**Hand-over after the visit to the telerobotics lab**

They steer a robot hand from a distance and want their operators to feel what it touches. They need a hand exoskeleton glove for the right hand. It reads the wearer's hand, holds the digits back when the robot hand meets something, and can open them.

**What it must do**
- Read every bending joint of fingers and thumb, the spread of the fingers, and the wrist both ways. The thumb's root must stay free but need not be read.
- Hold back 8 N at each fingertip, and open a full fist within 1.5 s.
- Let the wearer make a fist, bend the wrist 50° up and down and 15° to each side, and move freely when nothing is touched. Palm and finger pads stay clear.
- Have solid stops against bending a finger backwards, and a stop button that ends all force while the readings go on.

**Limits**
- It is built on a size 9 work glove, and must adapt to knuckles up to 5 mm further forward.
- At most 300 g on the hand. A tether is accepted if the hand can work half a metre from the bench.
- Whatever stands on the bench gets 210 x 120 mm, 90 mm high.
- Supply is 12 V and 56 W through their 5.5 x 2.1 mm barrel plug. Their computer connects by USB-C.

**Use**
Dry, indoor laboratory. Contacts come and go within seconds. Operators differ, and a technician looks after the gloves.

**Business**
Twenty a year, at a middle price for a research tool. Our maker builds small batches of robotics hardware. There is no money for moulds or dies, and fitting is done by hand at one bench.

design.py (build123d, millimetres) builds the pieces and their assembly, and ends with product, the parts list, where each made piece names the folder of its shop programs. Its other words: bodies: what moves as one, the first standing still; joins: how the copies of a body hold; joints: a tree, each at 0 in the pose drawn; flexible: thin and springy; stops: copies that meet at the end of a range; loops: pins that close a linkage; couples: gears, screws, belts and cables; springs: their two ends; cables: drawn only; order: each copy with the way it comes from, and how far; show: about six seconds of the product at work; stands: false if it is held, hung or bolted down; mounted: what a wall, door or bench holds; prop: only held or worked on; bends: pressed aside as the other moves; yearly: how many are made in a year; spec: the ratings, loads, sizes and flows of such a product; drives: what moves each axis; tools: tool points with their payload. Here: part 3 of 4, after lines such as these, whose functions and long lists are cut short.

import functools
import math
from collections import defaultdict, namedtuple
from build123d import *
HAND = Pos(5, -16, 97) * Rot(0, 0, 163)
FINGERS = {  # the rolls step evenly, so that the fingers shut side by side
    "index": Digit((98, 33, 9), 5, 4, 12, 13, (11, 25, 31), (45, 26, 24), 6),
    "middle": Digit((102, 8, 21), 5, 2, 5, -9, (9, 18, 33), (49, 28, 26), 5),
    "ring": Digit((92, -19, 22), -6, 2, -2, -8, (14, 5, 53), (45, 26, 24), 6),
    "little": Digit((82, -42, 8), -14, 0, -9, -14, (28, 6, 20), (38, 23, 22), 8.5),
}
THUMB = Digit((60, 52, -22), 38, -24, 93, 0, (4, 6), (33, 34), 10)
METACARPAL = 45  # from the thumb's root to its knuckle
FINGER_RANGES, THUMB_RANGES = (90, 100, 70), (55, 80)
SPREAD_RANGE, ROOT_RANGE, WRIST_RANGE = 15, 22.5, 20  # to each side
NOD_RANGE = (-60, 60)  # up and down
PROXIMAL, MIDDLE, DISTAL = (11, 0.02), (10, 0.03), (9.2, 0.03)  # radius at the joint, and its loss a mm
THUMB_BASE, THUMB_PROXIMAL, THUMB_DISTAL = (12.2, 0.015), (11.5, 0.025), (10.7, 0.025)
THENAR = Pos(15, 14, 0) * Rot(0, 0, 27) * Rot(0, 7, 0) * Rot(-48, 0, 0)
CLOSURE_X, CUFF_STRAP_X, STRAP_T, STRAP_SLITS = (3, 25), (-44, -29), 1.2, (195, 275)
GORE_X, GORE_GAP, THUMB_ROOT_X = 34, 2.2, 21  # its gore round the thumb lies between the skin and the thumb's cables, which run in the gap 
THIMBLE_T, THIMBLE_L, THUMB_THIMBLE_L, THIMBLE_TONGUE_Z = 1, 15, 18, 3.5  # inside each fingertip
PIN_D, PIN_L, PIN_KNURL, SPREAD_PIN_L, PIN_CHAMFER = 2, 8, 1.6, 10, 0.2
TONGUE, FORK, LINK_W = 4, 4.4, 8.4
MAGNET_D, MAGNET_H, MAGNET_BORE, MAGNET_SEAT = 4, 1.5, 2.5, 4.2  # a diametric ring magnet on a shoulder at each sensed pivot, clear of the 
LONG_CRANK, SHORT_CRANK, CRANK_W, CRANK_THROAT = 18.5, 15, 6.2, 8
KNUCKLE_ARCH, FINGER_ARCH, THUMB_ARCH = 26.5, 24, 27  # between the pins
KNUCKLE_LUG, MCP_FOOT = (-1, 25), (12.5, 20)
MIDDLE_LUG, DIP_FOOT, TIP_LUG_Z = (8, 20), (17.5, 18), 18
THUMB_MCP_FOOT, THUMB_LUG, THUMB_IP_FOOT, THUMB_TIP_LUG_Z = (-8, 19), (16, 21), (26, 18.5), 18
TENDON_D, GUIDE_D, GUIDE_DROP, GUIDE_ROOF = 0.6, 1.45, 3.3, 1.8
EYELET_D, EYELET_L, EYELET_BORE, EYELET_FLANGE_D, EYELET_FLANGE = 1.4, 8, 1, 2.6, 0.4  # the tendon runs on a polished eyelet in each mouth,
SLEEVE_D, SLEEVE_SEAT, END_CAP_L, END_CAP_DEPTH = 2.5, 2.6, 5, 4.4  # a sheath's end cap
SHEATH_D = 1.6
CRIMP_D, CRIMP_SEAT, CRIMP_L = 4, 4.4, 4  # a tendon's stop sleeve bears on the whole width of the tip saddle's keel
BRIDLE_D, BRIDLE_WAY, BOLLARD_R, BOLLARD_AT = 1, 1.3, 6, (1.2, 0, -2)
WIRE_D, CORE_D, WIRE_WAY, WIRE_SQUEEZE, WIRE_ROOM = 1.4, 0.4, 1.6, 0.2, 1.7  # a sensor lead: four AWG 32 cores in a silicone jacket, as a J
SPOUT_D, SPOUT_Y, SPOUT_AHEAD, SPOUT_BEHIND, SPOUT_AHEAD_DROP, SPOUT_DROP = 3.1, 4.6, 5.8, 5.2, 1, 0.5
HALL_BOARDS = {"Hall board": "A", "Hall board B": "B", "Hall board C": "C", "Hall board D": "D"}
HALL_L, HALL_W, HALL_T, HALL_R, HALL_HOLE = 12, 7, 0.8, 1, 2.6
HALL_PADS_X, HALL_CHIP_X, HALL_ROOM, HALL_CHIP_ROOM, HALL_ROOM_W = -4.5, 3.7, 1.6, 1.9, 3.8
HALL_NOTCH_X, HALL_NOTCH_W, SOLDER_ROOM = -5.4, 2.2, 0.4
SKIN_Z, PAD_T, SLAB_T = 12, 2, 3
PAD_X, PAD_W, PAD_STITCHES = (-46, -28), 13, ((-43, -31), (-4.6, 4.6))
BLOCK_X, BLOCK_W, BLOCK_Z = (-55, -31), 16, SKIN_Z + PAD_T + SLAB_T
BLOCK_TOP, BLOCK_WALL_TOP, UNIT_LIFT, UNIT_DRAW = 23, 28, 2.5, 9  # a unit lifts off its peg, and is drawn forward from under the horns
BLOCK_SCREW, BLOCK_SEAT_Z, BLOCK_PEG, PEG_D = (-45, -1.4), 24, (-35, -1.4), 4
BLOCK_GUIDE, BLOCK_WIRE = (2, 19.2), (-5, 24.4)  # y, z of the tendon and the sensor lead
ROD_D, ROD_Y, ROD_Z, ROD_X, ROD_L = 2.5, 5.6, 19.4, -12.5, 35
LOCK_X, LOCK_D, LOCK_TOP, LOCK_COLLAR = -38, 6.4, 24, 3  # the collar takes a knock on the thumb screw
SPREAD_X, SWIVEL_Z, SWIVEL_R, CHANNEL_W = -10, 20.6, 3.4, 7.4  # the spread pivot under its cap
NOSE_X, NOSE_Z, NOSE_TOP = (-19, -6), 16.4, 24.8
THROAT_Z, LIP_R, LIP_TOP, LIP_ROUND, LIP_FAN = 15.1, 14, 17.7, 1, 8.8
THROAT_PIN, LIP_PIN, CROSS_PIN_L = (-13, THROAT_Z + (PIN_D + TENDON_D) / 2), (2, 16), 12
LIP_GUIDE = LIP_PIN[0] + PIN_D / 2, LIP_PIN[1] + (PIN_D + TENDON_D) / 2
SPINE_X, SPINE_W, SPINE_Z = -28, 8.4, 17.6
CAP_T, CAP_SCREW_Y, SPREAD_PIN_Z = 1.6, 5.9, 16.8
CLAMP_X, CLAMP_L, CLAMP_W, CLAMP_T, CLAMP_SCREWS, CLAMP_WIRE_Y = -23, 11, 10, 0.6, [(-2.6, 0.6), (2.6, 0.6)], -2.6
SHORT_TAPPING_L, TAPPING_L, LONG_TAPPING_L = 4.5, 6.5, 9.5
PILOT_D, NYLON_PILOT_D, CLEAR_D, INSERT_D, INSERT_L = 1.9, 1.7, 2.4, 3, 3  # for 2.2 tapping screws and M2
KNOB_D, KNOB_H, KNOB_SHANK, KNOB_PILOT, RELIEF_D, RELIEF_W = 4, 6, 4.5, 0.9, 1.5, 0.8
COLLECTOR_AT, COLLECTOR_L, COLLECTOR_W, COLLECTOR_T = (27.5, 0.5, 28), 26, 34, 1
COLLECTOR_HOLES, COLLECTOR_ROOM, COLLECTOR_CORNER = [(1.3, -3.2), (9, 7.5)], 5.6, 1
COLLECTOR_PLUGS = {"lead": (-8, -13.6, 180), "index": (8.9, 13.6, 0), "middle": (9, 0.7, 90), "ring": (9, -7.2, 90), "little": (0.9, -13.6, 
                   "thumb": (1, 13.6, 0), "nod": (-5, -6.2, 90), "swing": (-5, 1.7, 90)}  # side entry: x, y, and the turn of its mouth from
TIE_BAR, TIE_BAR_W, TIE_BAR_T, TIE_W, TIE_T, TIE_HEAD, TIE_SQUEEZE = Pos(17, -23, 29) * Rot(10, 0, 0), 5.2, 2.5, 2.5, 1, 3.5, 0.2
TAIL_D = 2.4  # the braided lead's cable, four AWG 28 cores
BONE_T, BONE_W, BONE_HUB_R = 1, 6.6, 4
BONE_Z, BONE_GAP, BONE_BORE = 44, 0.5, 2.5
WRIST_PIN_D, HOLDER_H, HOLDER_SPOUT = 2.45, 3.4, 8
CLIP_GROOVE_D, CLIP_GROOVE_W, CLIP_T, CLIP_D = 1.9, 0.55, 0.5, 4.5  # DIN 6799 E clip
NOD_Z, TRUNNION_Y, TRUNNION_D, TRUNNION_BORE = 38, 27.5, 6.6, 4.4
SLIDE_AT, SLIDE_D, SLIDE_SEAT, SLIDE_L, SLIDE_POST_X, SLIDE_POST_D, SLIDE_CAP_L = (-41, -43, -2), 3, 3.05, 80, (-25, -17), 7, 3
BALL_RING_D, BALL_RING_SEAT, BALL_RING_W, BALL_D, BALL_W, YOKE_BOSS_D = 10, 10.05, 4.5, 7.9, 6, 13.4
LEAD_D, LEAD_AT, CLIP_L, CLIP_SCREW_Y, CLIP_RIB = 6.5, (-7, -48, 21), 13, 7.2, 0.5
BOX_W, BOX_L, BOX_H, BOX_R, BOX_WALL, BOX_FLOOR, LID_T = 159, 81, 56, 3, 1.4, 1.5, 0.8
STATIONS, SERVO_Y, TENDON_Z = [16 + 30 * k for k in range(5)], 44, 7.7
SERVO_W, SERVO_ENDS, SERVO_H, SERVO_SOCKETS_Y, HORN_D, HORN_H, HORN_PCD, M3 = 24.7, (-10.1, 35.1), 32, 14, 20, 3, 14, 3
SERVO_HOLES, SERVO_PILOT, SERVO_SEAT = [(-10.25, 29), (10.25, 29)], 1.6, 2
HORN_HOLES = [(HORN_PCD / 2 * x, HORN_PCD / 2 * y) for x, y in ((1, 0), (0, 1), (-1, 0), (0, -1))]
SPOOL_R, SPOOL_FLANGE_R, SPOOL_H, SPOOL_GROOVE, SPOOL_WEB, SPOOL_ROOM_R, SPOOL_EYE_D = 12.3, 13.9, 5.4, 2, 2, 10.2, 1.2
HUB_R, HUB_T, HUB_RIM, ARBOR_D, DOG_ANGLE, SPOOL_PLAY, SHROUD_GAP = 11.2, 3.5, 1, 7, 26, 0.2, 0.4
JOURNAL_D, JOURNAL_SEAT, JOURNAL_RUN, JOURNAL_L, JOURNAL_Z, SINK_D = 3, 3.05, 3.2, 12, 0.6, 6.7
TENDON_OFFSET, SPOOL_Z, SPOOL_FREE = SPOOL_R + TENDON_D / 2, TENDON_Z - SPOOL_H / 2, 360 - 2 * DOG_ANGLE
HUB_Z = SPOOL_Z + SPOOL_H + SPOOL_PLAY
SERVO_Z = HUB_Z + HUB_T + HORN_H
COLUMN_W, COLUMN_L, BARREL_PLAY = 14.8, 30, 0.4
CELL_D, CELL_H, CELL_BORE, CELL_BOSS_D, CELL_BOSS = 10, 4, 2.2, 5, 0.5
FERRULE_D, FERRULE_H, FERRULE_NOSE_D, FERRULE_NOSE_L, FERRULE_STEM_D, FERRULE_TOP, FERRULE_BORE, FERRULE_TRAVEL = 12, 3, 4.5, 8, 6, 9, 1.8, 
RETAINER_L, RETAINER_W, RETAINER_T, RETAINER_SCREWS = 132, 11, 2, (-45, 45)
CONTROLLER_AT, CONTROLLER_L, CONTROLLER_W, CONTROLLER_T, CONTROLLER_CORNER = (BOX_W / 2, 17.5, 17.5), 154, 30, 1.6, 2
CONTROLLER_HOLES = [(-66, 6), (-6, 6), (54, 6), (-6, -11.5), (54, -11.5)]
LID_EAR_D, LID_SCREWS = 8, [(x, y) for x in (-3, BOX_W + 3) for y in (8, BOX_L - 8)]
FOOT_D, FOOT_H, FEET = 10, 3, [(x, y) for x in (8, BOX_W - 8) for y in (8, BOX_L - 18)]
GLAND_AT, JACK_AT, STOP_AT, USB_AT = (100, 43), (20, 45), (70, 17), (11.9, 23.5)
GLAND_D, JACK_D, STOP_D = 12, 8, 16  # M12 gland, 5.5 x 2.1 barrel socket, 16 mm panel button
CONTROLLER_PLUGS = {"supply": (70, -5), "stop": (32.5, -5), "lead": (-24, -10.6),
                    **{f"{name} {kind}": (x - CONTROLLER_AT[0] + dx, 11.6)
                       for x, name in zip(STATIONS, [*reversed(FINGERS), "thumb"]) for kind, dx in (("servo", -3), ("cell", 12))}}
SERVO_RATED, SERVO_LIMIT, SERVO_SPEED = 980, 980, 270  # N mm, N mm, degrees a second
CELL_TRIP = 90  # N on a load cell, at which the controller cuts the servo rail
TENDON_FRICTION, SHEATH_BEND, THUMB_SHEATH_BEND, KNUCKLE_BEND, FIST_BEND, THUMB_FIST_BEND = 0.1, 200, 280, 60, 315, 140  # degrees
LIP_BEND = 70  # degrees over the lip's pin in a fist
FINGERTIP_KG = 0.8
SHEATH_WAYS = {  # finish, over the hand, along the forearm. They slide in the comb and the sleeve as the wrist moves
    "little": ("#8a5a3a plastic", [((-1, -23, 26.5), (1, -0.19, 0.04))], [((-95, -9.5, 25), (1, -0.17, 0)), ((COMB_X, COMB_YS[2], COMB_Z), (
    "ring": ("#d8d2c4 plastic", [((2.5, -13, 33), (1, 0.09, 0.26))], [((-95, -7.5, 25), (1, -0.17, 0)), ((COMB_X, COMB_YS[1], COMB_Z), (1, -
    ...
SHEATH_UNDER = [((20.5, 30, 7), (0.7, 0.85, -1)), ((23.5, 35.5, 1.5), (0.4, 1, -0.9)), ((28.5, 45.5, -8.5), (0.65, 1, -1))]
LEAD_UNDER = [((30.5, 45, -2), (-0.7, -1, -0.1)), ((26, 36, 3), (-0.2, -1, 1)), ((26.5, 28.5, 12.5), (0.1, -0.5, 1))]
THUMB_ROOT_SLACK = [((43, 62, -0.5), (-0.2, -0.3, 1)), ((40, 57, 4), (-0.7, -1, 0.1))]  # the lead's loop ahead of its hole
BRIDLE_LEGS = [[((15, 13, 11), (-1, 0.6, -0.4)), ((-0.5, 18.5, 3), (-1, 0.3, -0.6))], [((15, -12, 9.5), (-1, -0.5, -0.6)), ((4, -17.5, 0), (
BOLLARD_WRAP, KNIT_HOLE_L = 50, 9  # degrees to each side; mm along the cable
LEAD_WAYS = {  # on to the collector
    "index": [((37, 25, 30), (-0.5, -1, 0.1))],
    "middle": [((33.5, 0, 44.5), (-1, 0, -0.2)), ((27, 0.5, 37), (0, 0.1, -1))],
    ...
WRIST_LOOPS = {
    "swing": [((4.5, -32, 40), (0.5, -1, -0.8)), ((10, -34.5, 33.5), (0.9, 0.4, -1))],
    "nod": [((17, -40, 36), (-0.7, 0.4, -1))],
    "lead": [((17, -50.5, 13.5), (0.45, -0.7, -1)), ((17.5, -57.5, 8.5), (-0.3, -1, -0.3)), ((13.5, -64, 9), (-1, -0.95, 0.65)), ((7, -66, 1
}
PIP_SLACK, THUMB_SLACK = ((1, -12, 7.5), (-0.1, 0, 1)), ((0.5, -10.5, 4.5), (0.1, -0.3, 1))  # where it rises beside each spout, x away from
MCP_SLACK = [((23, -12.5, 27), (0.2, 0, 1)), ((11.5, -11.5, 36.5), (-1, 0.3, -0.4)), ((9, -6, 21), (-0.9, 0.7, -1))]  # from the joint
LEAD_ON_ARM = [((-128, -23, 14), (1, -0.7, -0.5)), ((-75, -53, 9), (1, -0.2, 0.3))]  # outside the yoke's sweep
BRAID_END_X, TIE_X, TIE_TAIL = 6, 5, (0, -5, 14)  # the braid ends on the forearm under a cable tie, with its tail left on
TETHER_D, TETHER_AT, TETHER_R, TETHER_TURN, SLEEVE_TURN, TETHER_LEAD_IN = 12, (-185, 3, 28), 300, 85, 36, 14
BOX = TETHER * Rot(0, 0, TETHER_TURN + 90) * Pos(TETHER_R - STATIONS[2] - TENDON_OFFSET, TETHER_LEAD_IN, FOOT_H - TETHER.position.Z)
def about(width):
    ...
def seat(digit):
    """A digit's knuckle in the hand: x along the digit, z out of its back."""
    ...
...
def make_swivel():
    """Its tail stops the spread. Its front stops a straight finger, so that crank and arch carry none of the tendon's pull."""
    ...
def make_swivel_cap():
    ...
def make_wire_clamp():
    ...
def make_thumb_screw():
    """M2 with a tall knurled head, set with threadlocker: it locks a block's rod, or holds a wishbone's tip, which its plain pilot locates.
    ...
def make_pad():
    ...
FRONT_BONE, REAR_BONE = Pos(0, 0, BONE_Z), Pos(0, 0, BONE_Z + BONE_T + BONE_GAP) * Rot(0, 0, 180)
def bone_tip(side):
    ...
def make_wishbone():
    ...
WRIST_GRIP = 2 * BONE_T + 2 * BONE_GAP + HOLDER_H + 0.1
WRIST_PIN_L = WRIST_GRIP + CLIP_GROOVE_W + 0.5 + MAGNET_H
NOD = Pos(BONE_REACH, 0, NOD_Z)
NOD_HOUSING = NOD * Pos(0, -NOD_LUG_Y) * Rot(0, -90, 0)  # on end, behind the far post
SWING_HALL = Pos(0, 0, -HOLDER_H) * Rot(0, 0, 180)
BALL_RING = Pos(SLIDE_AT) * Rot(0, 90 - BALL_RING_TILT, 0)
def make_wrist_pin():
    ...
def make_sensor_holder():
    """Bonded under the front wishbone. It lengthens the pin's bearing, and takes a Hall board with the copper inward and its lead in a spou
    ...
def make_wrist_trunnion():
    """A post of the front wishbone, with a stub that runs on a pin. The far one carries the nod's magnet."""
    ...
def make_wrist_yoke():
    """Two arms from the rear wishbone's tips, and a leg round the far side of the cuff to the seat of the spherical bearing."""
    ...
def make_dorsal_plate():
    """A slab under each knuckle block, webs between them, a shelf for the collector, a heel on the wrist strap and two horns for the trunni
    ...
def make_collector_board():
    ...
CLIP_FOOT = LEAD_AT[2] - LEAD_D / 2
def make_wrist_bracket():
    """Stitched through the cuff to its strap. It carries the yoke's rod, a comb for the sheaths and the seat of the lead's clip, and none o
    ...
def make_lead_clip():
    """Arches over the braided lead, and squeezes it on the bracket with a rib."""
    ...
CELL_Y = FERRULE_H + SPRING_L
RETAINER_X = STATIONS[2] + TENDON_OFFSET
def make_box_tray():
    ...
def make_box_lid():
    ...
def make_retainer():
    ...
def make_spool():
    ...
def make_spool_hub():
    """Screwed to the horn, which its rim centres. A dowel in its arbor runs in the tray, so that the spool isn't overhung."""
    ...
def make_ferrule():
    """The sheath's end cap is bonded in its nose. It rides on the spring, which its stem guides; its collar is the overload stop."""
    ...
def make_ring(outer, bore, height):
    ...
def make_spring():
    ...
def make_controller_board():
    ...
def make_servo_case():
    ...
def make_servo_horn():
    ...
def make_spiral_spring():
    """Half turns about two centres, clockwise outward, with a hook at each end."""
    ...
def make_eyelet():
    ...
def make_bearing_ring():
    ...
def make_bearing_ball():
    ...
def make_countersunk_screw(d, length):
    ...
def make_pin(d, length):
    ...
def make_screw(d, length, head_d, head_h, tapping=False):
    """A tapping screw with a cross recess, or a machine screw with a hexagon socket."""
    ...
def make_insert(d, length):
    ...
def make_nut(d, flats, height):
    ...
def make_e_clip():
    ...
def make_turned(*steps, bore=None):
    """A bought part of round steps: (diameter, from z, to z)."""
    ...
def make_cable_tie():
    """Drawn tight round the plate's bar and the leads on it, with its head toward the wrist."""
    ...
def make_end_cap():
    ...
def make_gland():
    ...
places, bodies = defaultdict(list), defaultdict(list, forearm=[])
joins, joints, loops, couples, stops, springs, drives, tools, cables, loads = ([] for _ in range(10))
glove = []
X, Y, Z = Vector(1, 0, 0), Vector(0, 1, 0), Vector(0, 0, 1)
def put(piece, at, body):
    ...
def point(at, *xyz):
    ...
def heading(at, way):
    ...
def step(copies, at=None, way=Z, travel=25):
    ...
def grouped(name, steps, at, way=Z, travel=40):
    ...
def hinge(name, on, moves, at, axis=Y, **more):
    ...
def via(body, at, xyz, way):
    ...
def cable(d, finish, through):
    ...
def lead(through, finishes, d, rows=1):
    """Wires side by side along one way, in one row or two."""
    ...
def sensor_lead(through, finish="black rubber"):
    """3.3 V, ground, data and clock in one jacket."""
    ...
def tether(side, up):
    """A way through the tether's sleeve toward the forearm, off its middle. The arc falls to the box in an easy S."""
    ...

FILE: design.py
def passed_on(bend):
    """The share of a tendon's pull that is left after so many degrees of bends."""
    return math.exp(-TENDON_FRICTION * math.radians(bend))


def held_pull(bend):
    """The most pull in a tendon, so many degrees of bends from the box: the wearer shuts the digit against a held servo, and friction adds."""
    return round(CELL_TRIP / passed_on(bend))


def backward(through):
    return [[body, xyz, tuple(-v for v in way)] for body, xyz, way in reversed(through)]


def link(plane, start, end):
    """A link's place, from one of its pivots toward the other."""
    return plane * Pos(start) * Rot(0, -math.degrees(math.atan2(end.Z - start.Z, end.X - start.X)), 0)


def elbow(rear, front, rear_length, front_length):
    span = (front - rear).length
    along = (rear_length ** 2 - front_length ** 2 + span ** 2) / (2 * span)
    way = (front - rear) / span
    return rear + way * along + Vector(-way.Z, 0, way.X) * math.sqrt(rear_length ** 2 - along ** 2)


def link_pin(at, fork, body):
    pin = put("Link pin", at * Pos(0, -LINK_W / 2) * Rot(90, 0, 0), body)
    joins.append([pin, fork, "press"])
    return step(pin, at, -Y, 12)


def magnet_in(at, holder, body):
    """A magnet is bonded with its poles any way round: the chip's three axes give angle and gap apart, and a flat hand sets the zero."""
    magnet = put("Ring magnet", at, body)
    joins.append([magnet, holder, "glue"])
    return magnet


def hall_in(at, holder, body, place):
    """place: on its lead, counted from the collector."""
    board = put(list(HALL_BOARDS)[place], at, body)
    joins.append([board, holder, "glue"])
    return board


def eyelets_in(seats, holder, body):
    eyelets = [put("Eyelet", at, body) for at in seats]
    joins.extend([eyelet, holder, "glue"] for eyelet in eyelets)
    return [step(eyelet, at, Z, EYELET_L + 3) for eyelet, at in zip(eyelets, seats)]


Loop = namedtuple("Loop", "board crank arch foot_pin ways rise")
CRANKS, ARCHES = {"Long crank": LONG_CRANK, "Short crank": SHORT_CRANK}, {"Knuckle arch": KNUCKLE_ARCH, "Finger arch": FINGER_ARCH, "Thumb arch": THUMB_ARCH}


def four_bar(name, saddle, crank_body, foot_at, lug_body, lug_at, crank_piece, arch_piece, place, leads=1):
    """A crank on its saddle, and the arch from its elbow to the lug across the joint."""
    lug = (foot_at.inverse() * lug_at).position
    reaches_back = arch_piece == "Knuckle arch"
    lengths = CRANKS[crank_piece], ARCHES[arch_piece]
    top = elbow(lug, Vector(), *lengths[::-1]) if reaches_back else elbow(Vector(), lug, *lengths)
    crank_at, arch_at = link(foot_at, Vector(), top), link(foot_at, top, lug) * Rot(180 * reaches_back, 0, 0)
    crank, arch = put(crank_piece, crank_at, f"{name} crank"), put(arch_piece, arch_at, f"{name} arch")
    board = hall_in(foot_at * hall_seat((0, 0), reaches_back), saddle, crank_body, place)
    ways = [[via(crank_body, foot_at, (x, y, z), -Y) for y in (TONGUE / 2 - HALL_T, -SPOUT_Y)] for x, z in spouts(reaches_back, leads)]
    x, z = spouts(reaches_back, leads)[-1]
    rise = lambda away, xyz, way: [*ways[-1], via(crank_body, foot_at, (x + away * xyz[0], xyz[1], z + xyz[2]), (away * way[0], *way[1:]))]
    magnet = magnet_in(crank_at * Pos(0, LINK_W / 2, 0) * Rot(90, 0, 0), crank, f"{name} crank")
    hinge(f"{name} crank", crank_body, f"{name} crank", foot_at)
    hinge(f"{name} arch", f"{name} crank", f"{name} arch", foot_at * Pos(top))
    loops.append({"between": [f"{name} arch", lug_body], "at": point(lug_at), "axis": heading(lug_at, Y)})
    return Loop([step(board, foot_at, Y, 8)], [step(crank, crank_at, X), step(magnet, foot_at, Y, 8), link_pin(foot_at, crank, f"{name} crank")],
                [step(arch, arch_at, Z), link_pin(foot_at * Pos(top), crank, f"{name} crank")], [link_pin(lug_at, arch, f"{name} arch")], ways, rise)


def saddle_on(piece, at, body, sleeve):
    """Gives the saddle's copy, and the steps that fit its eyelets."""
    saddle, sizes = put(piece, at, body), SADDLES[piece]
    joins.append([saddle, sleeve, "sew"])
    return saddle, eyelets_in([at * mouth for mouth in mouths(sizes.guide, sizes.tip, sizes.sheathed)], saddle, body)


def thimble_in(piece, shape, length, made_for, at, body, sleeve):
    end, r = fingertip(shape, length)
    thimble = put(piece, at * Pos(end + r - fingertip(shape, made_for)[1]), body)
    joins.append([thimble, sleeve, "sew"])
    return step(thimble, at, -X, 20)


def phalanges(name, digit, root, parent, kinds, ranges, sleeves):
    """The glove's segments along a digit. Gives each one's place, body and copy."""
    out, at = [], root
    for (joint, bone), bend, length, limit, piece in zip(kinds, digit.bends, digit.lengths, ranges, sleeves):
        body = f"{name} {bone}"
        # One tendon spans a digit's joints and pulls on them all; the wearer's hand shares its travel among them
        hinge(f"{name} {joint}", parent, body, at, range=[-bend, limit - bend], **({"holds_by": "hand"} if out else {}))
        at = at * Rot(0, bend, 0)
        glove.append(put(piece, at, body))
        out.append((at, body, glove[-1]))
        at, parent = at * Pos(length), body
    return out


def guides(piece, at, body):
    """The tendon's way through a saddle. In a tip saddle it ends in its sleeve."""
    way, length = guide_way(SADDLES[piece].guide)
    return [via(body, at * way, (s, 0, 0), X) for s in (0, length)]


def crimp_in(piece, saddle, at, body, bend):
    """The tendon's end is spliced back into its own braid and knotted beyond the sleeve, which is crimped clear of the saddle and drawn into its seat on peelable silicone."""
    way, length = guide_way(SADDLES[piece].guide)
    sleeve = put("Crimp sleeve", at * way * Pos(length - CRIMP_L) * Rot(0, 90, 0), body)
    joins.append([sleeve, saddle, "glue"])
    loads.append({"on": sleeve, "newtons": held_pull(bend), "way": heading(at * way, -X), "at": point(at * way, length - CRIMP_L, 0, 0)})
    return [step(sleeve, at * way, X, 10)]


def end_cap_in(at, holder, body):
    """An end cap is crimped on its sheath and bonded in its seat. Gives its step, and the sheath's way into it."""
    cap = put("End cap", at * Rot(0, 90, 0), body)
    joins.append([cap, holder, "glue"])
    return step(cap, at, -X, 8), [via(body, at, (x, 0, 0), X) for x in (0, END_CAP_DEPTH)]


def knuckle_lever(name, way):
    """The tendon's mean lever on a digit's knuckle joint alone."""
    joint = next(joint for joint in joints if joint["name"] == f"{name} MCP")
    k = [body for body, _, _ in way].index(joint["moves"])
    rear, front = (Vector(xyz) - Vector(joint["at"]) for _, xyz, _ in way[k - 1:k + 1])
    straight, shut = ((front.rotate(Axis((0, 0, 0), joint["axis"]), end) - rear).length for end in joint["range"])
    return (shut - straight) / math.radians(joint["range"][1] - joint["range"][0])


# ---- Glove, cuff bracket and dorsal plate
cuff, palm, wrist, crease = put("Glove cuff", HAND, "forearm"), put("Glove hand", HAND, "hand"), put("Glove wrist", HAND, "hand"), put("Glove crease", HAND, "carpus")
glove += [cuff, palm, wrist, crease, put("Glove gusset", HAND * THENAR, "hand"), put("Glove web", HAND * THENAR, "hand")]
forearm = put("Forearm", HAND, "forearm")
bracket, plate = put("Wrist bracket", HAND, "forearm"), put("Dorsal plate", HAND, "hand")
wrist_strap, cuff_strap = put("Wrist strap", HAND, "hand"), put("Cuff strap", HAND, "forearm")
joins += [[bracket, cuff, "sew"], [cuff_strap, cuff, "sew"], [wrist_strap, wrist, "sew"], [plate, wrist_strap, "sew"]]
bends = [[cuff, wrist_strap], [crease, wrist_strap], [crease, forearm], [wrist, forearm]]  # a bent wrist folds the knit
hinge("wrist nod", "forearm", "carpus", HAND, Y, range=list(NOD_RANGE), holds_by="hand")
hinge("wrist", "carpus", "hand", HAND, Z, range=[-WRIST_RANGE, WRIST_RANGE], holds_by="hand")

COLLECTOR = HAND * Pos(COLLECTOR_AT)
board_inserts = [put("Insert M2", COLLECTOR * Pos(x, y), "hand") for x, y in COLLECTOR_HOLES]
joins += [[insert, plate, "press"] for insert in board_inserts]
plate_steps = [step(plate), step(board_inserts, HAND)]
collector_steps = [step(put("Collector board", COLLECTOR, "hand"), HAND, -X, 40),  # it covers the heel's stitches
                   step([put("Board screw", COLLECTOR * Pos(x, y, COLLECTOR_T), "hand") for x, y in COLLECTOR_HOLES], HAND)]
thimble_steps, pad_steps, unit_steps, chain_steps, crimp_steps = [], [], [], [], []


def plug(name):
    x, y, turn = COLLECTOR_PLUGS[name]
    return via("hand", COLLECTOR * Pos(x, y) * Rot(0, 0, turn), (0, 2.5, COLLECTOR_T + 1.5), -Y)


# ---- Fingers
tendons = {}
for name, finger in FINGERS.items():
    root = HAND * seat(finger)
    pad = put("Pad", root * Pos(sum(PAD_X) / 2, 0, SKIN_Z), "hand")
    joins += [[pad, palm, "sew"], [pad, plate, "glue"]]
    pad_steps.append(step(pad, root))

    # Knuckle unit
    base, nose = put("Knuckle block", root, "hand"), put("Knuckle nose", root, "hand")
    rods = [put("Guide rod", root * Pos(ROD_X, y, ROD_Z) * Rot(0, -90, 0), "hand") for y in about(2 * ROD_Y)]
    lock_insert, plate_insert = (put("Insert M2", root * Pos(at), "hand") for at in ((LOCK_X, ROD_Y, LOCK_TOP), (*BLOCK_SCREW, BLOCK_Z)))
    spread_pin = put("Spread pin", root * Pos(SPREAD_X, 0, SPREAD_PIN_Z), "hand")
    cross_pins = [put("Cross pin", root * Pos(x, -CROSS_PIN_L / 2, z) * Rot(-90, 0, 0), "hand") for x, z in (THROAT_PIN, LIP_PIN)]
    nose_pad = put("Pad", root * Pos(LIP_PIN[0] - (PAD_X[1] - PAD_X[0]) / 2, 0, SKIN_Z), "hand")
    joins += [[lock_insert, base, "press"], [plate_insert, plate, "press"], *[[copy, nose, "glue"] for copy in (spread_pin, nose_pad, *rods, *cross_pins)]]
    cap_step, sheath_end = end_cap_in(root * Pos(BLOCK_X[0], *BLOCK_GUIDE), base, "hand")
    loads.append({"on": base, "newtons": held_pull(SHEATH_BEND), "way": heading(root, X), "at": point(root, BLOCK_X[0] + END_CAP_L, *BLOCK_GUIDE)})
    on_lip = round(2 * held_pull(SHEATH_BEND + KNUCKLE_BEND) * math.sin(math.radians(LIP_BEND / 2)))
    loads.append({"on": cross_pins[1], "newtons": on_lip, "way": heading(root, (-1, 0, -2)), "at": point(root, LIP_PIN[0], 0, LIP_PIN[1])})  # in a fist
    turned = root * Pos(SPREAD_X) * Rot(0, 0, finger.spread) * Pos(-SPREAD_X)
    knuckle = f"{name} knuckle"
    swivel = put("Swivel", turned, knuckle)
    glove.append(put("Glove knuckle", turned, knuckle))
    hinge(f"{name} spread", "hand", knuckle, root * Pos(SPREAD_X, 0, SWIVEL_Z + TONGUE / 2), Z, range=[-SPREAD_RANGE - finger.spread, SPREAD_RANGE - finger.spread], holds_by="hand",
          after={f"{other} spread": SPREAD_RANGE - FINGERS[other].spread for other in tendons})
    stops += [{"joint": f"{name} spread", "at": end, "between": [swivel, nose]} for end in joints[-1]["range"]]
    unit = [step(nose), step(cross_pins, root, -Y, 20), step(nose_pad, root, -Z), step(rods, root, -X, 30), step(hall_in(root * SPREAD_HALL, nose, "hand", 0), root),
            *grouped(f"{name} swivel", [step(swivel), step(magnet_in(turned * Pos(SPREAD_X, 0, SWIVEL_Z), swivel, knuckle), root, -Z, 8)], root, Z, 20),
            step(spread_pin, root), step(put("Swivel cap", root * Pos(SPREAD_X, 0, NOSE_TOP), "hand"), root),
            step([put("Tapping screw", root * Pos(SPREAD_X, y, NOSE_TOP + CAP_T), "hand") for y in about(2 * CAP_SCREW_Y)], root),
            step(put("Wire clamp", root * Pos(CLAMP_X, 0, NOSE_TOP), "hand"), root),
            step([put("Short tapping screw", root * Pos(CLAMP_X + x, y, NOSE_TOP + CLAMP_T), "hand") for x, y in CLAMP_SCREWS], root),
            step(put("Length spacer", root * Pos(BLOCK_X[1], 0, ROD_Z) * Location(Plane.YZ), "hand"), root, -X, 30),
            *grouped(f"{name} block", [step(base), *eyelets_in([root * Pos(BLOCK_X[1], *BLOCK_GUIDE) * Rot(0, 90, 0)], base, "hand"), cap_step, step(lock_insert, root)], root, -X, 30),
            step(put("Thumb screw", root * Pos(LOCK_X, ROD_Y, ROD_Z + ROD_D / 2 + KNOB_SHANK), "hand"), root)]
    plate_steps.append(step(plate_insert, root))
    way_in = [tuple(Vector(heading(root, way)) * length) for way, length in ((Z, UNIT_LIFT), (X, UNIT_DRAW), (Z, 40))]
    unit_steps += [{"group": f"{name} knuckle unit", "steps": unit}, {"put": [f"@{name} knuckle unit"], "path": way_in},
                   step(put("Washer", root * Pos(*BLOCK_SCREW, BLOCK_SEAT_Z), "hand"), root), step(put("Block screw", root * Pos(*BLOCK_SCREW, BLOCK_SEAT_Z + 0.3), "hand"), root)]

    # Chain of saddles and loops
    size = {"middle": "Long ", "little": "Short "}.get(name, "")
    sized = lambda piece: (size + piece).capitalize()
    (at1, body1, sleeve1), (at2, body2, sleeve2), (at3, body3, sleeve3) = phalanges(
        name, finger, turned, knuckle, (("MCP", "proximal"), ("PIP", "middle"), ("DIP", "tip")), FINGER_RANGES, [sized(f"glove {p}") for p in ("proximal", "middle", "tip")])
    tip_saddle = "Long tip saddle" if name == "middle" else "Tip saddle"
    tip_at = at3 * Pos(finger.tip_lug - SADDLES[tip_saddle].lug[0])
    (first, first_eyes), (second, second_eyes), (third, third_eyes) = (
        saddle_on(sized("proximal saddle"), at1, body1, sleeve1), saddle_on("Middle saddle", at2, body2, sleeve2), saddle_on(tip_saddle, tip_at, body3, sleeve3))
    thimble_steps.append(thimble_in("Finger thimble", DISTAL, finger.lengths[2], FINGERS["middle"].lengths[2], at3, body3, sleeve3))
    on = lambda at, xz: at * Pos(xz[0], 0, xz[1])
    mcp = four_bar(f"{name} MCP", first, body1, on(at1, MCP_FOOT), knuckle, on(turned, KNUCKLE_LUG), "Long crank", "Knuckle arch", 1)
    pip = four_bar(f"{name} PIP", first, body1, on(at1, pip_foot(finger.lengths[0])), body2, on(at2, MIDDLE_LUG), "Long crank", "Finger arch", 2)
    dip = four_bar(f"{name} DIP", second, body2, on(at2, DIP_FOOT), body3, on(at3, (finger.tip_lug, TIP_LUG_Z)), "Short crank", "Finger arch", 3)
    chain = [step(first), *first_eyes, *mcp.board, *pip.board, *mcp.crank, *pip.crank, *mcp.arch, *pip.arch,
             *grouped(f"{name} middle saddle", [step(second), *second_eyes], at2, (1, 0, -1), 25), *pip.foot_pin, *dip.board, *dip.crank, *dip.arch,
             *grouped(f"{name} tip saddle", [step(third), *third_eyes], at3, (1, 0, -1), 25), *dip.foot_pin]
    crimp_steps += crimp_in(tip_saddle, third, tip_at, body3, SHEATH_BEND + FIST_BEND)
    chain_steps += [*grouped(f"{name} chain", chain, at2, Z, 50), *mcp.foot_pin]
    tools.append({"on": third, "at": point(at3, finger.lengths[2] - DISTAL[0], 0, 0), "payload_kg": FINGERTIP_KG})
    tendons[name] = sheath_end, [
        via("hand", root, (BLOCK_X[1], *BLOCK_GUIDE), X), via("hand", root, (THROAT_PIN[0], 0, THROAT_Z), X), via(knuckle, turned, (LIP_GUIDE[0], 0, LIP_GUIDE[1]), X),
        *guides(sized("proximal saddle"), at1, body1), *guides("Middle saddle", at2, body2), *guides(tip_saddle, tip_at, body3)]

    # The finger's I2C lead runs from board to board on the far side, with a loop of slack over each joint, then under the wire clamp to the collector.
    # The spread board is wired before its swivel goes on. The loops are threaded through their spouts and soldered once the chain is on the glove
    pocket, clamped = SPREAD_HALL.position.Z - HALL_T - WIRE_ROOM / 2, NOSE_TOP - (WIRE_D - WIRE_SQUEEZE) / 2
    sensor_lead(dip.rise(1, *PIP_SLACK) + backward(pip.rise(-1, *PIP_SLACK)))
    sensor_lead([via(body1, at1, (x, 0, MCP_FOOT[1] + WIRE_D), -X) for x in (pip_foot(finger.lengths[0])[0] + HALL_PADS_X, MCP_FOOT[0] - HALL_PADS_X)])
    sensor_lead(mcp.ways[0] + [*[via(body1, at1, *p) for p in MCP_SLACK[:2]], via(knuckle, turned, *MCP_SLACK[2]), via("hand", root, (-2, CLAMP_WIRE_Y, pocket), -X),
                               via("hand", root, (SPREAD_X + HALL_PADS_X + 1, CLAMP_WIRE_Y, pocket), -X)])
    sensor_lead([via("hand", root, (SPREAD_X + HALL_NOTCH_X, CLAMP_WIRE_Y, pocket + 0.3), (-1, 0, 1.2)), *[via("hand", root, (x, CLAMP_WIRE_Y, clamped), -X) for x in (NOSE_X[0] - 3.5, SPINE_X)],
                 via("hand", root, (BLOCK_X[0] + 10, *BLOCK_WIRE), -X), via("hand", root, (BLOCK_X[0], *BLOCK_WIRE), -X), *[via("hand", HAND, *p) for p in LEAD_WAYS[name]], plug(name)])

root = HAND * seat(THUMB)
thumb_root = root * Pos(-METACARPAL)
glove += [put(piece, at, "thumb metacarpal") for piece, at in (("Glove thenar", HAND * THENAR), ("Glove thumb web", HAND * THENAR), ("Glove thumb root", thumb_root))]
bends += [[segment, wrist_strap] for segment in (glove[-3], glove[-1])]  # the knit stretches over the gore
joints.append({"name": "thumb CMC", "type": "ball", "on": "hand", "moves": "thumb metacarpal", "at": point(thumb_root), "axis": heading(root, X), "holds_by": "hand",
               "range": {"tilt": [-ROOT_RANGE, ROOT_RANGE], "lean": [-ROOT_RANGE, ROOT_RANGE], "turn": [-5, 5]}})
first, first_eyes = saddle_on("Thumb base saddle", root, "thumb metacarpal", glove[-1])
(at1, body1, sleeve1), (at2, body2, sleeve2) = phalanges("thumb", THUMB, root, "thumb metacarpal", (("MCP", "proximal"), ("IP", "tip")), THUMB_RANGES, ("Glove thumb", "Glove thumb tip"))
(second, second_eyes), (third, third_eyes) = saddle_on("Thumb saddle", at1, body1, sleeve1), saddle_on("Thumb tip saddle", at2, body2, sleeve2)
thimble_steps.append(thimble_in("Thumb thimble", THUMB_DISTAL, THUMB.lengths[1], THUMB.lengths[1], at2, body2, sleeve2))
mcp = four_bar("thumb MCP", first, "thumb metacarpal", on(root, THUMB_MCP_FOOT), body1, on(at1, THUMB_LUG), "Short crank", "Thumb arch", 0, leads=2)
ip = four_bar("thumb IP", second, body1, on(at1, THUMB_IP_FOOT), body2, on(at2, (THUMB.tip_lug, THUMB_TIP_LUG_Z)), "Short crank", "Finger arch", 1)
mouth_at = root * guide_way(SADDLES["Thumb base saddle"].guide)[0]
cap_step, sheath_end = end_cap_in(mouth_at, first, "thumb metacarpal")
loads.append({"on": first, "newtons": held_pull(THUMB_SHEATH_BEND), "way": heading(root, X), "at": point(mouth_at, END_CAP_L, 0, 0)})
chain = [step(first), *first_eyes, cap_step, *mcp.board, *mcp.crank, *mcp.arch,
         *grouped("thumb saddle", [step(second), *second_eyes], at1, (1, 0, -1), 25), *mcp.foot_pin, *ip.board, *ip.crank, *ip.arch,
         *grouped("thumb tip saddle", [step(third), *third_eyes], at2, (1, 0, -1), 25), *ip.foot_pin]
crimp_steps += crimp_in("Thumb tip saddle", third, at2, body2, THUMB_SHEATH_BEND + THUMB_FIST_BEND)
chain_steps += grouped("thumb chain", chain, at1, Z, 50)
tools.append({"on": third, "at": point(at2, THUMB.lengths[1] - THUMB_DISTAL[0], 0, 0), "payload_kg": FINGERTIP_KG})
under_knit = [via(body, HAND, *p) for body, p in zip(("hand", "hand", "thumb metacarpal"), SHEATH_UNDER)]
tendons["thumb"] = under_knit + sheath_end, [guides("Thumb base saddle", root, "thumb metacarpal")[1], *guides("Thumb saddle", at1, body1), *guides("Thumb tip saddle", at2, body2)]
sensor_lead(ip.rise(1, *THUMB_SLACK) + backward(mcp.rise(-1, *THUMB_SLACK)))
sensor_lead([*mcp.ways[0], *[via("thumb metacarpal", HAND, *p) for p in (*THUMB_ROOT_SLACK, LEAD_UNDER[0])], *[via("hand", HAND, *p) for p in (*LEAD_UNDER[1:], *LEAD_WAYS["thumb"])], plug("thumb")])
# The bridle, 1 mm UHMWPE braid of 900 N, takes the sheath's thrust to the wrist strap. It slides round the bollard, so both legs pull and the thumb's root stays free
legs = [[via("thumb metacarpal", mouth_at * Pos(BOLLARD_AT) * Rot(0, 0, side * BOLLARD_WRAP), (BOLLARD_R, 0, 0), Y * side), via("thumb metacarpal", thumb_root, *knit_hole), via("hand", thumb_root, *end)]
        for side, (knit_hole, end) in zip((1, -1), BRIDLE_LEGS)]
cable(BRIDLE_D, "#3a3a3c fabric", backward(legs[1]) + legs[0])

# ---- Wrist linkage: the pin between the wishbones reads the swing, the far trunnion reads the nod
FRONT, REAR = "front wishbone", "rear wishbone"
nod_at, pin_at, slide_at = HAND * NOD, HAND * REAR_BONE * Pos(0, 0, BONE_T), HAND * Pos(SLIDE_AT) * Rot(0, 90, 0)
front, rear, yoke = put("Wishbone", HAND * FRONT_BONE, FRONT), put("Wishbone", HAND * REAR_BONE, REAR), put("Wrist yoke", HAND, REAR)
bone_screws, yoke_steps = [], [step(yoke)]


def tip_on(at, holder, body):
    """An insert in a post, and later the screw through a wishbone's tip."""
    insert = put("Insert M2", at, body)
    joins.append([insert, holder, "press"])
    bone_screws.append(step(put("Thumb screw", at * Pos(0, 0, BONE_T), body), at))
    return step(insert, at)


nod_hall = HAND * NOD_HOUSING * hall_seat((0, 0), True)
plate_steps.append(step(hall_in(nod_hall, plate, "hand", 0), HAND, Y, 8))
for side, at in ((1, nod_at), (-1, nod_at * Rot(0, 0, 180))):
    trunnion = put("Wrist trunnion", at, FRONT)
    steps = [step(trunnion), tip_on(HAND * FRONT_BONE * bone_tip(side), trunnion, FRONT)]
    if side < 0:
        steps.append(step(magnet_in(at * Pos(0, TRUNNION_Y) * Rot(90, 0, 0), trunnion, FRONT), at, Y, 8))
    plate_steps += [*grouped(f"trunnion {side:+}", steps, HAND, Z, 20), link_pin(at * Pos(0, TRUNNION_Y) * Rot(0, 0, 180), plate, "hand")]
    yoke_steps.append(tip_on(HAND * REAR_BONE * bone_tip(side), yoke, REAR))

wrist_pin, holder, swing_hall = put("Wrist pin", pin_at, REAR), put("Sensor holder", HAND * FRONT_BONE, FRONT), HAND * FRONT_BONE * SWING_HALL
washers = [put("Wrist washer", HAND * FRONT_BONE * Pos(0, 0, z), REAR) for z in (BONE_T, -HOLDER_H - BONE_GAP)]  # the lower keeps the clip off the board's bare back
wrist_steps = [step(wrist_pin), step(rear, HAND, -Z), step(washers[0], HAND, -Z), step(front, HAND, -Z), step(holder, HAND, -Z),
               step(hall_in(swing_hall, holder, FRONT, 0), HAND, -Z), step(washers[1], HAND, -Z), step(put("E clip", pin_at * Pos(0, 0, -WRIST_GRIP - CLIP_T), REAR), HAND, X),
               step(magnet_in(pin_at * Pos(0, 0, -WRIST_PIN_L), wrist_pin, REAR), HAND, -Z)]

rod_end = SLIDE_POST_X[1] - SLIDE_L - SLIDE_AT[0]
slide_rod, rod_cap = (put(piece, slide_at * Pos(0, 0, rod_end), "forearm") for piece in ("Slide rod", "Rod cap"))
ring, ball = put("Bearing ring", HAND * BALL_RING, REAR), put("Bearing ball", slide_at, "wrist ball")
joins += [[wrist_pin, rear, "solder"], [holder, front, "glue"], [ring, yoke, "glue"], [slide_rod, bracket, "glue"], [rod_cap, slide_rod, "glue"]]
bracket_steps = [step(bracket), *grouped("yoke", [*yoke_steps, step([ring, ball], HAND * BALL_RING, Z, 15)], HAND, -X, 30), step(slide_rod, HAND, -X, SLIDE_L + 10), step(rod_cap, HAND, -X, 10)]
hinge("front yoke", "hand", FRONT, nod_at)
hinge("wrist pin", FRONT, REAR, HAND * FRONT_BONE, Z)
joints.append({"name": "wrist slide", "type": "slide", "on": "forearm", "moves": "wrist ball", "at": point(slide_at), "axis": heading(slide_at, Z),
               "range": [rod_end + SLIDE_CAP_L + BALL_W / 2, SLIDE_POST_X[0] - SLIDE_AT[0] - BALL_W / 2]})
stops += [{"joint": "wrist slide", "at": end, "between": [ball, stop]} for end, stop in zip(joints[-1]["range"], (rod_cap, bracket))]
loops.append({"between": [REAR, "wrist ball"], "type": "ball", "at": point(slide_at)})


def tied_down(name):
    """From a loop at the wrist, under the cable tie, to its own plug."""
    d = TAIL_D if name == "lead" else WIRE_D
    x = list(WRIST_LOOPS).index(name) * WIRE_D + (d - TIE_BAR_W) / 2
    under_tie = [via("hand", HAND * TIE_BAR, (x, y, (d - TIE_SQUEEZE) / 2), Y) for y in about(TIE_W)]
    *free, last = WRIST_LOOPS[name]
    return [*[via("forearm" if name == "lead" else FRONT, HAND, *p) for p in free], via("hand", HAND, *last), *under_tie, *[via("hand", HAND, *p) for p in LEAD_WAYS[name]], plug(name)]


sensor_lead([*[via(FRONT, swing_hall, (HALL_PADS_X, y, HOLDER_H / 2), Y) for y in (0, HOLDER_SPOUT)], *tied_down("swing")], "#b5651d plastic")
sensor_lead([*[via("hand", HAND * NOD_HOUSING, (SPOUT_BEHIND, y, 0), -Y) for y in (TONGUE / 2 - HALL_T, -TONGUE / 2)], *tied_down("nod")], "#b5651d plastic")
tie = put("Cable tie", HAND * TIE_BAR, "hand")
joins.append([tie, plate, "tie"])
clip_at = HAND * Pos(LEAD_AT[0], LEAD_AT[1], CLIP_FOOT)
clip_steps = [step(put("Lead clip", clip_at, "forearm"), HAND), step([put("Tapping screw", clip_at * Pos(x, CLIP_SCREW_Y, 2), "forearm") for x in (-3, 3)], HAND)]

tray, retainer_at = put("Box tray", BOX, "forearm"), BOX * Pos(RETAINER_X, 0, TENDON_Z) * Rot(90, 0, 0)
retainer, CONTROLLER = put("Retainer", retainer_at, "forearm"), BOX * Pos(CONTROLLER_AT)
lid_inserts = [put("Insert M3", BOX * Pos(x, y, BOX_H), "forearm") for x, y in LID_SCREWS]
feet = [put("Foot", BOX * Pos(x, y, 0), "forearm") for x, y in FEET]
joins += [[insert, tray, "press"] for insert in lid_inserts] + [[foot, tray, "glue"] for foot in feet]
box_steps = [step(tray), step(lid_inserts, BOX)]


def socket(name):
    return via("forearm", CONTROLLER, (*CONTROLLER_PLUGS[name], CONTROLLER_T), -Z)

for k, (x, name) in enumerate(zip(STATIONS, SHEATH_WAYS)):
    servo_at, hub_at, spool_at = (BOX * Pos(x, SERVO_Y, z) for z in (SERVO_Z, HUB_Z, SPOOL_Z))
    line, driven = BOX * Pos(x + TENDON_OFFSET, 0, TENDON_Z) * Rot(-90, 0, 0), f"{name} hub"
    case, horn, hub = put("Servo case", servo_at, "forearm"), put("Servo horn", servo_at, driven), put("Spool hub", hub_at, driven)
    journal, spiral = put("Journal pin", BOX * Pos(x, SERVO_Y, JOURNAL_Z), driven), put("Spiral spring", spool_at * Pos(0, 0, SPOOL_WEB + SPOOL_PLAY), driven)
    spool = put("Spool", spool_at, f"{name} spool")
    cell, spring, ferrule = put("Load cell", line * Pos(0, 0, CELL_Y), "forearm"), put("Spring", line * Pos(0, 0, FERRULE_H), "forearm"), put("Ferrule", line, f"{name} ferrule")
    cap_step, sheath_start = end_cap_in(line * Pos(0, 0, -FERRULE_NOSE_L) * Rot(0, -90, 0), ferrule, f"{name} ferrule")
    joins += [[journal, hub, "glue"], [cell, tray, "glue"]]
    winch = [step([case, horn]), step(hub, BOX, -Z), step([put("Horn screw", hub_at * Pos(dx, dy) * Rot(180, 0, 0), driven) for dx, dy in HORN_HOLES], BOX, -Z),
             step(journal, BOX, -Z), step(spiral, BOX, -Z), step(spool, BOX, -Z)]
    box_steps += [step(cell, BOX, Z, 60), step(spring, BOX, -Y, 30), step(ferrule, BOX, -Y, 30), cap_step, *grouped(f"{name} winch", winch, BOX, Z, 60),
                  step([put("Servo screw", servo_at * Pos(dx, dy, -SERVO_SEAT) * Rot(180, 0, 0), "forearm") for dx, dy in SERVO_HOLES], BOX, -Z)]
    joints.append({"name": f"{name} ferrule", "type": "slide", "on": "forearm", "moves": f"{name} ferrule", "at": point(line, 0, 0, FERRULE_H / 2), "axis": heading(line, Z), "range": [0, FERRULE_TRAVEL]})
    stops += [{"joint": f"{name} ferrule", "at": 0, "between": [ferrule, retainer]}, {"joint": f"{name} ferrule", "at": FERRULE_TRAVEL, "between": [ferrule, tray]}]
    springs.append({"copy": spring, "from": ["forearm", point(line, 0, 0, CELL_Y)], "to": [f"{name} ferrule", point(line, 0, 0, FERRULE_H)]})

    # The tendon's pull holds the spool on the dog. Let go, with or without power, it takes up 67 mm: more than a fist's stroke, and as fast as a hand opens
    hinge(driven, "forearm", driven, hub_at, Z)
    hinge(f"{name} spool", driven, f"{name} spool", spool_at, Z, range=[0, SPOOL_FREE], holds_by="load")
    stops += [{"joint": f"{name} spool", "at": end, "between": [spool, hub]} for end in (0, SPOOL_FREE)]
    springs.append({"copy": spiral, "from": [driven, point(spool_at, ARBOR_D / 2, 0, TENDON_Z - SPOOL_Z)], "to": [f"{name} spool", point(spool_at, -SPOOL_ROOM_R, 0, TENDON_Z - SPOOL_Z)]})

    sheath_end, on_digit = tendons[name]
    finish, on_hand, on_arm = SHEATH_WAYS[name]
    sheath = [*backward(sheath_start), via(f"{name} ferrule", line, (0, 0, -TETHER_LEAD_IN), -Z), *tether(SHEATH_D * (k - 2), -3.2),
              *[via("forearm", HAND, xyz, way) for xyz, way in on_arm], *[via("hand", HAND, xyz, way) for xyz, way in on_hand], *sheath_end]
    cable(SHEATH_D, finish, sheath)  # coiled steel, lined with PTFE
    wound = [via(body, spool_at * Rot(0, 0, turn), (TENDON_OFFSET, 0, SPOOL_H / 2), -Y) for body, turn in ((driven, 120), (driven, 80), ("forearm", 0))]
    cable(TENDON_D, "#3a3a3c fabric", [*wound, *sheath, *on_digit])
    lever = knuckle_lever(name, on_digit)
    couples.append({"follows": driven, "drive": f"{name} MCP", "ratio": -lever / TENDON_OFFSET, "cable": True})
    gain = lever / TENDON_OFFSET * passed_on(KNUCKLE_BEND + (THUMB_SHEATH_BEND if name == "thumb" else SHEATH_BEND))
    drives.append({"joint": f"{name} MCP", "by": [case, horn], "rated": round(SERVO_RATED * gain / 1000, 2), "peak": round(SERVO_LIMIT * gain / 1000, 2), "speed": round(SERVO_SPEED * TENDON_OFFSET / lever)})
    lead([via("forearm", servo_at, (-5, SERVO_SOCKETS_Y, SERVO_H - 2), Z), via("forearm", servo_at, (-4, SERVO_ENDS[0] + 2, SERVO_H + 2.5), -Y), via("forearm", servo_at, (-3, SERVO_ENDS[0] - 4, SERVO_H - 4), -Z), socket(f"{name} servo")], ("black rubber", "red plastic", "white plastic"), 1.2)
    cable(WIRE_D, "black rubber", [via("forearm", line, (0, -CELL_D / 2, CELL_Y + CELL_H / 2), -Y), via("forearm", BOX, (x + 14, COLUMN_L, CONTROLLER_AT[2] - 1.2), Y),
                                   via("forearm", BOX, (x + 15, SERVO_Y - 7, CONTROLLER_AT[2] + 8), Z), socket(f"{name} cell")])

gland_at, jack_at = BOX * Pos(GLAND_AT[0], 0, GLAND_AT[1]) * Rot(90, 0, 0), BOX * Pos(BOX_W, *JACK_AT) * Rot(0, 90, 0)
lid_at = BOX * Pos(0, 0, BOX_H)
stop_at = lid_at * Pos(*STOP_AT, LID_T)
box_steps += [step(put("Controller board", CONTROLLER, "forearm"), BOX, Z, 50), step([put("Tapping screw", CONTROLLER * Pos(x, y, CONTROLLER_T), "forearm") for x, y in CONTROLLER_HOLES], BOX, Z, 50),
              step(retainer, BOX, -Y), step([put("Long tapping screw", retainer_at * Pos(x, 0, RETAINER_T), "forearm") for x in RETAINER_SCREWS], BOX, -Y), step(feet, BOX, -Z),
              step(put("Gland", gland_at, "forearm"), gland_at), step(put("Gland nut", gland_at * Pos(0, 0, -BOX_WALL - 3), "forearm"), gland_at, -Z, 10),
              step(put("Supply socket", jack_at, "forearm"), jack_at), step(put("Socket nut", jack_at * Pos(0, 0, -BOX_WALL - 2), "forearm"), jack_at, -Z, 15),
              *grouped("lid", [step(put("Box lid", lid_at, "forearm")), step(put("Stop button", stop_at, "forearm"), BOX, Z, 30),
                               step(put("Button nut", stop_at * Pos(0, 0, -LID_T - 3), "forearm"), BOX, -Z, 30)], BOX),
              step([put("Lid screw", lid_at * Pos(x, y, LID_T), "forearm") for x, y in LID_SCREWS], BOX)]
# The supply's lead ends in a two-way JST VHR-2N plug, the stop button's in a three-way VHR-3N with its middle way empty
lead([via("forearm", jack_at, (0, 0, -13), -Z), socket("supply")], ("black rubber", "red plastic"), 1.8)
lead([via("forearm", stop_at, (STOP_D / 2 - 1, 0, -18), X), socket("stop")], ("red plastic", "red plastic"), 1.8)

# The braided lead: 3.3 V, ground and I2C from the controller to the collector
braid = [via("forearm", gland_at, (0, 0, -8), Z), via("forearm", gland_at, (0, 0, 24), Z), *tether(0, 1.8), *[via("forearm", HAND, *p) for p in LEAD_ON_ARM],
         *[via("forearm", HAND, (x, *LEAD_AT[1:]), X) for x in (LEAD_AT[0] - CLIP_L / 2, BRAID_END_X)]]
cable(LEAD_D, "black fabric", braid)
cable(TETHER_D, "black fabric", tether(0, 0))
cable(1.2, "black plastic", [via("forearm", HAND * Pos(TIE_X, *LEAD_AT[1:]), xyz, TIE_TAIL) for xyz in ((0, 0, 0), TIE_TAIL)])
cable(TAIL_D, "black rubber", [braid[-1], *tied_down("lead")])
cable(TAIL_D, "black rubber", backward(braid[:1]) + [socket("lead")])

order = [step(glove), *thimble_steps, {"put": [wrist_strap], "in_place": "wound"}, step(cuff_strap, HAND, -X, 30), step(forearm, HAND, -X, 80), *pad_steps,
         *grouped("plate", plate_steps, HAND, Z, 60), *collector_steps, *unit_steps, *grouped("bracket", bracket_steps, HAND), *chain_steps,
         *grouped("wrist linkage", wrist_steps, HAND), *bone_screws, *clip_steps, {"put": [tie], "in_place": "tied"}, *grouped("drive box", box_steps, BOX, X, 60), *crimp_steps]

if __name__ == "__main__":
    def copies(piece, shape):
        return [at * shape for at in places[piece]]

    index, middle, little = (FINGERS[name].lengths for name in ("index", "middle", "little"))
    assembly = Compound(children=[
        *copies("Glove cuff", make_glove_cuff()),  # Glove cuff
        *copies("Glove crease", make_glove_crease()),  # Glove crease
        *copies("Glove wrist", make_glove_wrist()),  # Glove wrist
        *copies("Glove hand", make_glove_hand()),  # Glove hand
        *copies("Glove gusset", make_glove_thenar(-1)),  # Glove gusset
        *copies("Glove web", make_glove_web(-1)),  # Glove web
        *copies("Glove thumb web", make_glove_web(1)),  # Glove thumb web
        *copies("Glove thumb root", make_glove_phalanx(THUMB_BASE, METACARPAL, start=THUMB_ROOT_X)),  # Glove thumb root
        *copies("Glove thenar", make_glove_thenar(1)),  # Glove thenar
        *copies("Glove knuckle", make_glove_knuckle()),  # Glove knuckle
        *copies("Glove proximal", make_glove_phalanx(PROXIMAL, index[0])),  # Glove proximal
        *copies("Glove middle", make_glove_phalanx(MIDDLE, index[1])),  # Glove middle
        *copies("Glove tip", make_glove_phalanx(DISTAL, index[2], True)),  # Glove tip
        *copies("Long glove proximal", make_glove_phalanx(PROXIMAL, middle[0])),  # Long glove proximal
        *copies("Long glove middle", make_glove_phalanx(MIDDLE, middle[1])),  # Long glove middle
        *copies("Long glove tip", make_glove_phalanx(DISTAL, middle[2], True)),  # Long glove tip
        *copies("Short glove proximal", make_glove_phalanx(PROXIMAL, little[0])),  # Short glove proximal
        *copies("Short glove middle", make_glove_phalanx(MIDDLE, little[1])),  # Short glove middle
        *copies("Short glove tip", make_glove_phalanx(DISTAL, little[2], True)),  # Short glove tip
        *copies("Glove thumb", make_glove_phalanx(THUMB_PROXIMAL, THUMB.lengths[0])),  # Glove thumb
        *copies("Glove thumb tip", make_glove_phalanx(THUMB_DISTAL, THUMB.lengths[1], True)),  # Glove thumb tip
        *copies("Wrist strap", make_wrist_strap()),  # Wrist strap
        *copies("Cuff strap", make_strap(CUFF_STRAP_X)),  # Cuff strap
        *copies("Finger thimble", make_thimble(DISTAL, middle[2], THIMBLE_L)),  # Finger thimble
        *copies("Thumb thimble", make_thimble(THUMB_DISTAL, THUMB.lengths[1], THUMB_THIMBLE_L)),  # Thumb thimble
        *copies("Forearm", make_forearm()),  # Forearm
        *copies("Pad", make_pad()),  # Pad
        *copies("Dorsal plate", make_dorsal_plate()),  # Dorsal plate
        *copies("Knuckle block", make_knuckle_block()),  # Knuckle block
        *copies("Knuckle nose", make_knuckle_nose()),  # Knuckle nose
        *copies("Length spacer", make_length_spacer()),  # Length spacer
        *copies("Swivel", make_swivel()),  # Swivel
        *copies("Swivel cap", make_swivel_cap()),  # Swivel cap
        *copies("Wire clamp", make_wire_clamp()),  # Wire clamp
        *copies("Thumb screw", make_thumb_screw()),  # Thumb screw
        *copies("Proximal saddle", make_proximal_saddle()),  # Proximal saddle
        *copies("Long proximal saddle", make_long_proximal_saddle()),  # Long proximal saddle
        *copies("Short proximal saddle", make_short_proximal_saddle()),  # Short proximal saddle
        *copies("Middle saddle", make_middle_saddle()),  # Middle saddle
        *copies("Tip saddle", make_tip_saddle()),  # Tip saddle
        *copies("Long tip saddle", make_long_tip_saddle()),  # Long tip saddle
        *copies("Thumb base saddle", make_thumb_base_saddle()),  # Thumb base saddle
        *copies("Thumb saddle", make_thumb_saddle()),  # Thumb saddle
        *copies("Thumb tip saddle", make_thumb_tip_saddle()),  # Thumb tip saddle
        *copies("Long crank", make_long_crank()),  # Long crank
        *copies("Short crank", make_short_crank()),  # Short crank
        *copies("Knuckle arch", make_knuckle_arch()),  # Knuckle arch
        *copies("Finger arch", make_finger_arch()),  # Finger arch
        *copies("Thumb arch", make_thumb_arch()),  # Thumb arch
        *copies("Hall board", make_hall_board()),  # Hall board
        *copies("Hall board B", make_hall_board()),  # Hall board B
        *copies("Hall board C", make_hall_board()),  # Hall board C
        *copies("Hall board D", make_hall_board()),  # Hall board D
        *copies("Collector board", make_collector_board()),  # Collector board
        *copies("Wrist bracket", make_wrist_bracket()),  # Wrist bracket
        *copies("Wishbone", make_wishbone()),  # Wishbone
        *copies("Wrist pin", make_wrist_pin()),  # Wrist pin
        *copies("Sensor holder", make_sensor_holder()),  # Sensor holder
        *copies("Wrist trunnion", make_wrist_trunnion()),  # Wrist trunnion
        *copies("Wrist yoke", make_wrist_yoke()),  # Wrist yoke
        *copies("Lead clip", make_lead_clip()),  # Lead clip
        *copies("Cable tie", make_cable_tie()),  # Cable tie
        *copies("Box tray", make_box_tray()),  # Box tray
        *copies("Box lid", make_box_lid()),  # Box lid
        *copies("Retainer", make_retainer()),  # Retainer
        *copies("Spool", make_spool()),  # Spool
        *copies("Spool hub", make_spool_hub()),  # Spool hub
        *copies("Ferrule", make_ferrule()),  # Ferrule
        *copies("Spring", make_spring()),  # Spring
        *copies("Controller board", make_controller_board()),  # Controller board
        *copies("Servo case", make_servo_case()),  # Servo case
        *copies("Servo horn", make_servo_horn()),  # Servo horn
        *copies("Load cell", make_ring(CELL_D, CELL_BORE, CELL_H)),  # Load cell
        *copies("Spiral spring", make_spiral_spring()),  # Spiral spring
        *copies("Bearing ring", make_bearing_ring()),  # Bearing ring
        *copies("Bearing ball", make_bearing_ball()),  # Bearing ball
        *copies("Eyelet", make_eyelet()),  # Eyelet
        *copies("Ring magnet", make_ring(MAGNET_D, MAGNET_BORE, MAGNET_H)),  # Ring magnet
        *copies("Crimp sleeve", make_ring(CRIMP_D, TENDON_D, CRIMP_L)),  # Crimp sleeve
        *copies("End cap", make_end_cap()),  # End cap
        *copies("Link pin", make_link_pin()),  # Link pin
        *copies("Spread pin", make_pin(PIN_D, SPREAD_PIN_L)),  # Spread pin
        *copies("Guide rod", make_pin(ROD_D, ROD_L)),  # Guide rod
        *copies("Cross pin", make_pin(PIN_D, CROSS_PIN_L)),  # Cross pin
        *copies("Journal pin", make_pin(JOURNAL_D, JOURNAL_L)),  # Journal pin
        *copies("Slide rod", make_pin(SLIDE_D, SLIDE_L)),  # Slide rod
        *copies("Rod cap", make_turned((SLIDE_D + 1.4, -0.7, SLIDE_CAP_L), bore=(SLIDE_D + 0.04, 0, SLIDE_CAP_L))),  # Rod cap
        *copies("Board screw", make_screw(2, 4, 3.8, 2)),  # Board screw
        *copies("Short tapping screw", make_screw(2.2, SHORT_TAPPING_L, 4.2, 1.8, True)),  # Short tapping screw
        *copies("Tapping screw", make_screw(2.2, TAPPING_L, 4.2, 1.8, True)),  # Tapping screw
        *copies("Long tapping screw", make_screw(2.2, LONG_TAPPING_L, 4.2, 1.8, True)),  # Long tapping screw
        *copies("Servo screw", make_screw(2, 6, 3.8, 1.65, True)),  # Servo screw
        *copies("Horn screw", make_countersunk_screw(M3, 6)),  # Horn screw
        *copies("Block screw", make_screw(2, 10, 3.8, 2)),  # Block screw
        *copies("Lid screw", make_screw(3, 6, 5.7, 1.65)),  # Lid screw
        *copies("Insert M2", make_insert(2, INSERT_L)),  # Insert M2
        *copies("Insert M3", make_insert(3, 4)),  # Insert M3
        *copies("Washer", make_ring(5, 2.2, 0.3)),  # Washer
        *copies("Wrist washer", make_ring(5, HALL_HOLE, BONE_GAP)),  # Wrist washer
        *copies("E clip", make_e_clip()),  # E clip
        *copies("Foot", make_turned((FOOT_D, -FOOT_H, 0))),  # Foot
        *copies("Gland", make_gland()),  # Gland
        *copies("Gland nut", make_nut(GLAND_D, 15, 3)),  # Gland nut
        *copies("Supply socket", make_turned((6.5, -13, -8), (JACK_D, -8, 0), (10, 0, 2), bore=(5.6, 2, -7))),  # Supply socket
        *copies("Socket nut", make_nut(JACK_D, 10, 2)),  # Socket nut
        *copies("Stop button", make_turned((STOP_D - 2, -20, -10), (STOP_D, -10, 0), (19, 0, 4), (12, 4, 9), (24, 9, 17))),  # Stop button
        *copies("Button nut", make_nut(STOP_D, 19, 3)),  # Button nut
    ])


def made(name, material, finish):
    return {name: {"folder": name.lower().replace(" ", "_"), "material": material, "finish": finish}}


def knit(name, finish, grams):
    return {name: {"bought": "work glove size 9, nylon knit, nitrile dipped", "material": "fabric", "finish": finish, "grams": grams}}


def thread(male, d, pitch, start, end, at=(0, 0)):
    return {"male": male, "d": d, "pitch": pitch, "from": [*at, start], "to": [*at, end]}


BLACK, ORANGE, DIPPED = "#1b1b1d plastic", "#f4a11a plastic", "#29292b fabric"
SERVO = "Feetech STS3215 gear servo, 12 V, rated 0.98 N m at 0.9 A, 2.94 N m stall, 45 rpm"
BEARING = "spherical plain bearing 3 x 10 x 6, polymer, 32 degrees of tilt"
STOP = "stop button 16 mm, latching, normally closed, 6 A"


def gesture(seconds, wrist=0, nod=0, spreads=(0, 0, 0, 0), thumb_root=(0, 0), rest=None, **shut):
    move = {f"{name} spread": turn for name, turn in zip(FINGERS, spreads)}
    for joint in joints:
        name, _, kind = joint["name"].partition(" ")
        if kind in ("MCP", "PIP", "DIP", "IP"):
            share, (straight, full) = shut.get(name, rest), joint["range"]
            move[joint["name"]] = 0 if share is None else round(straight + share * (full - straight))
    return {"move": move | {"wrist": wrist, "wrist nod": nod, "thumb CMC.tilt": thumb_root[0], "thumb CMC.lean": thumb_root[1], "thumb CMC.turn": 0}, "seconds": seconds}


product = {
    "name": "Hand exoskeleton glove",
    "yearly": 20,
    "pieces": {
        **knit("Glove cuff", "#66666a fabric", 3), **knit("Glove crease", "#66666a fabric", 0.3), **knit("Glove wrist", "#66666a fabric", 1.7),
        **knit("Glove hand", "#444448 fabric", 6), **knit("Glove thenar", "#444448 fabric", 2),
        **knit("Glove gusset", "#444448 fabric", 1), **knit("Glove thumb root", "#444448 fabric", 0.6),
        **knit("Glove web", DIPPED, 0.3), **knit("Glove thumb web", DIPPED, 0.3),
        **knit("Glove knuckle", DIPPED, 0.2), **knit("Glove thumb", DIPPED, 0.6), **knit("Glove thumb tip", DIPPED, 0.6),
        **{name: spec for size in ("", "Long ", "Short ") for part in ("proximal", "middle", "tip") for name, spec in knit(f"{size}glove {part}".capitalize(), DIPPED, 0.4).items()},
        "Wrist strap": {"bought": "leather wrist wrap with a thumb gore, 45 wide, moulded hook and loop of 25 N/cm2 in shear", "material": "leather", "finish": "black fabric", "grams": 10},
        "Cuff strap": {"bought": "hook-and-loop strap 15 x 230", "material": "fabric", "finish": "black fabric", "grams": 2},
        "Finger thimble": {"bought": "leather thimble 15 mm, 1 thick, open pad", "material": "leather", "finish": "black fabric", "grams": 0.5},
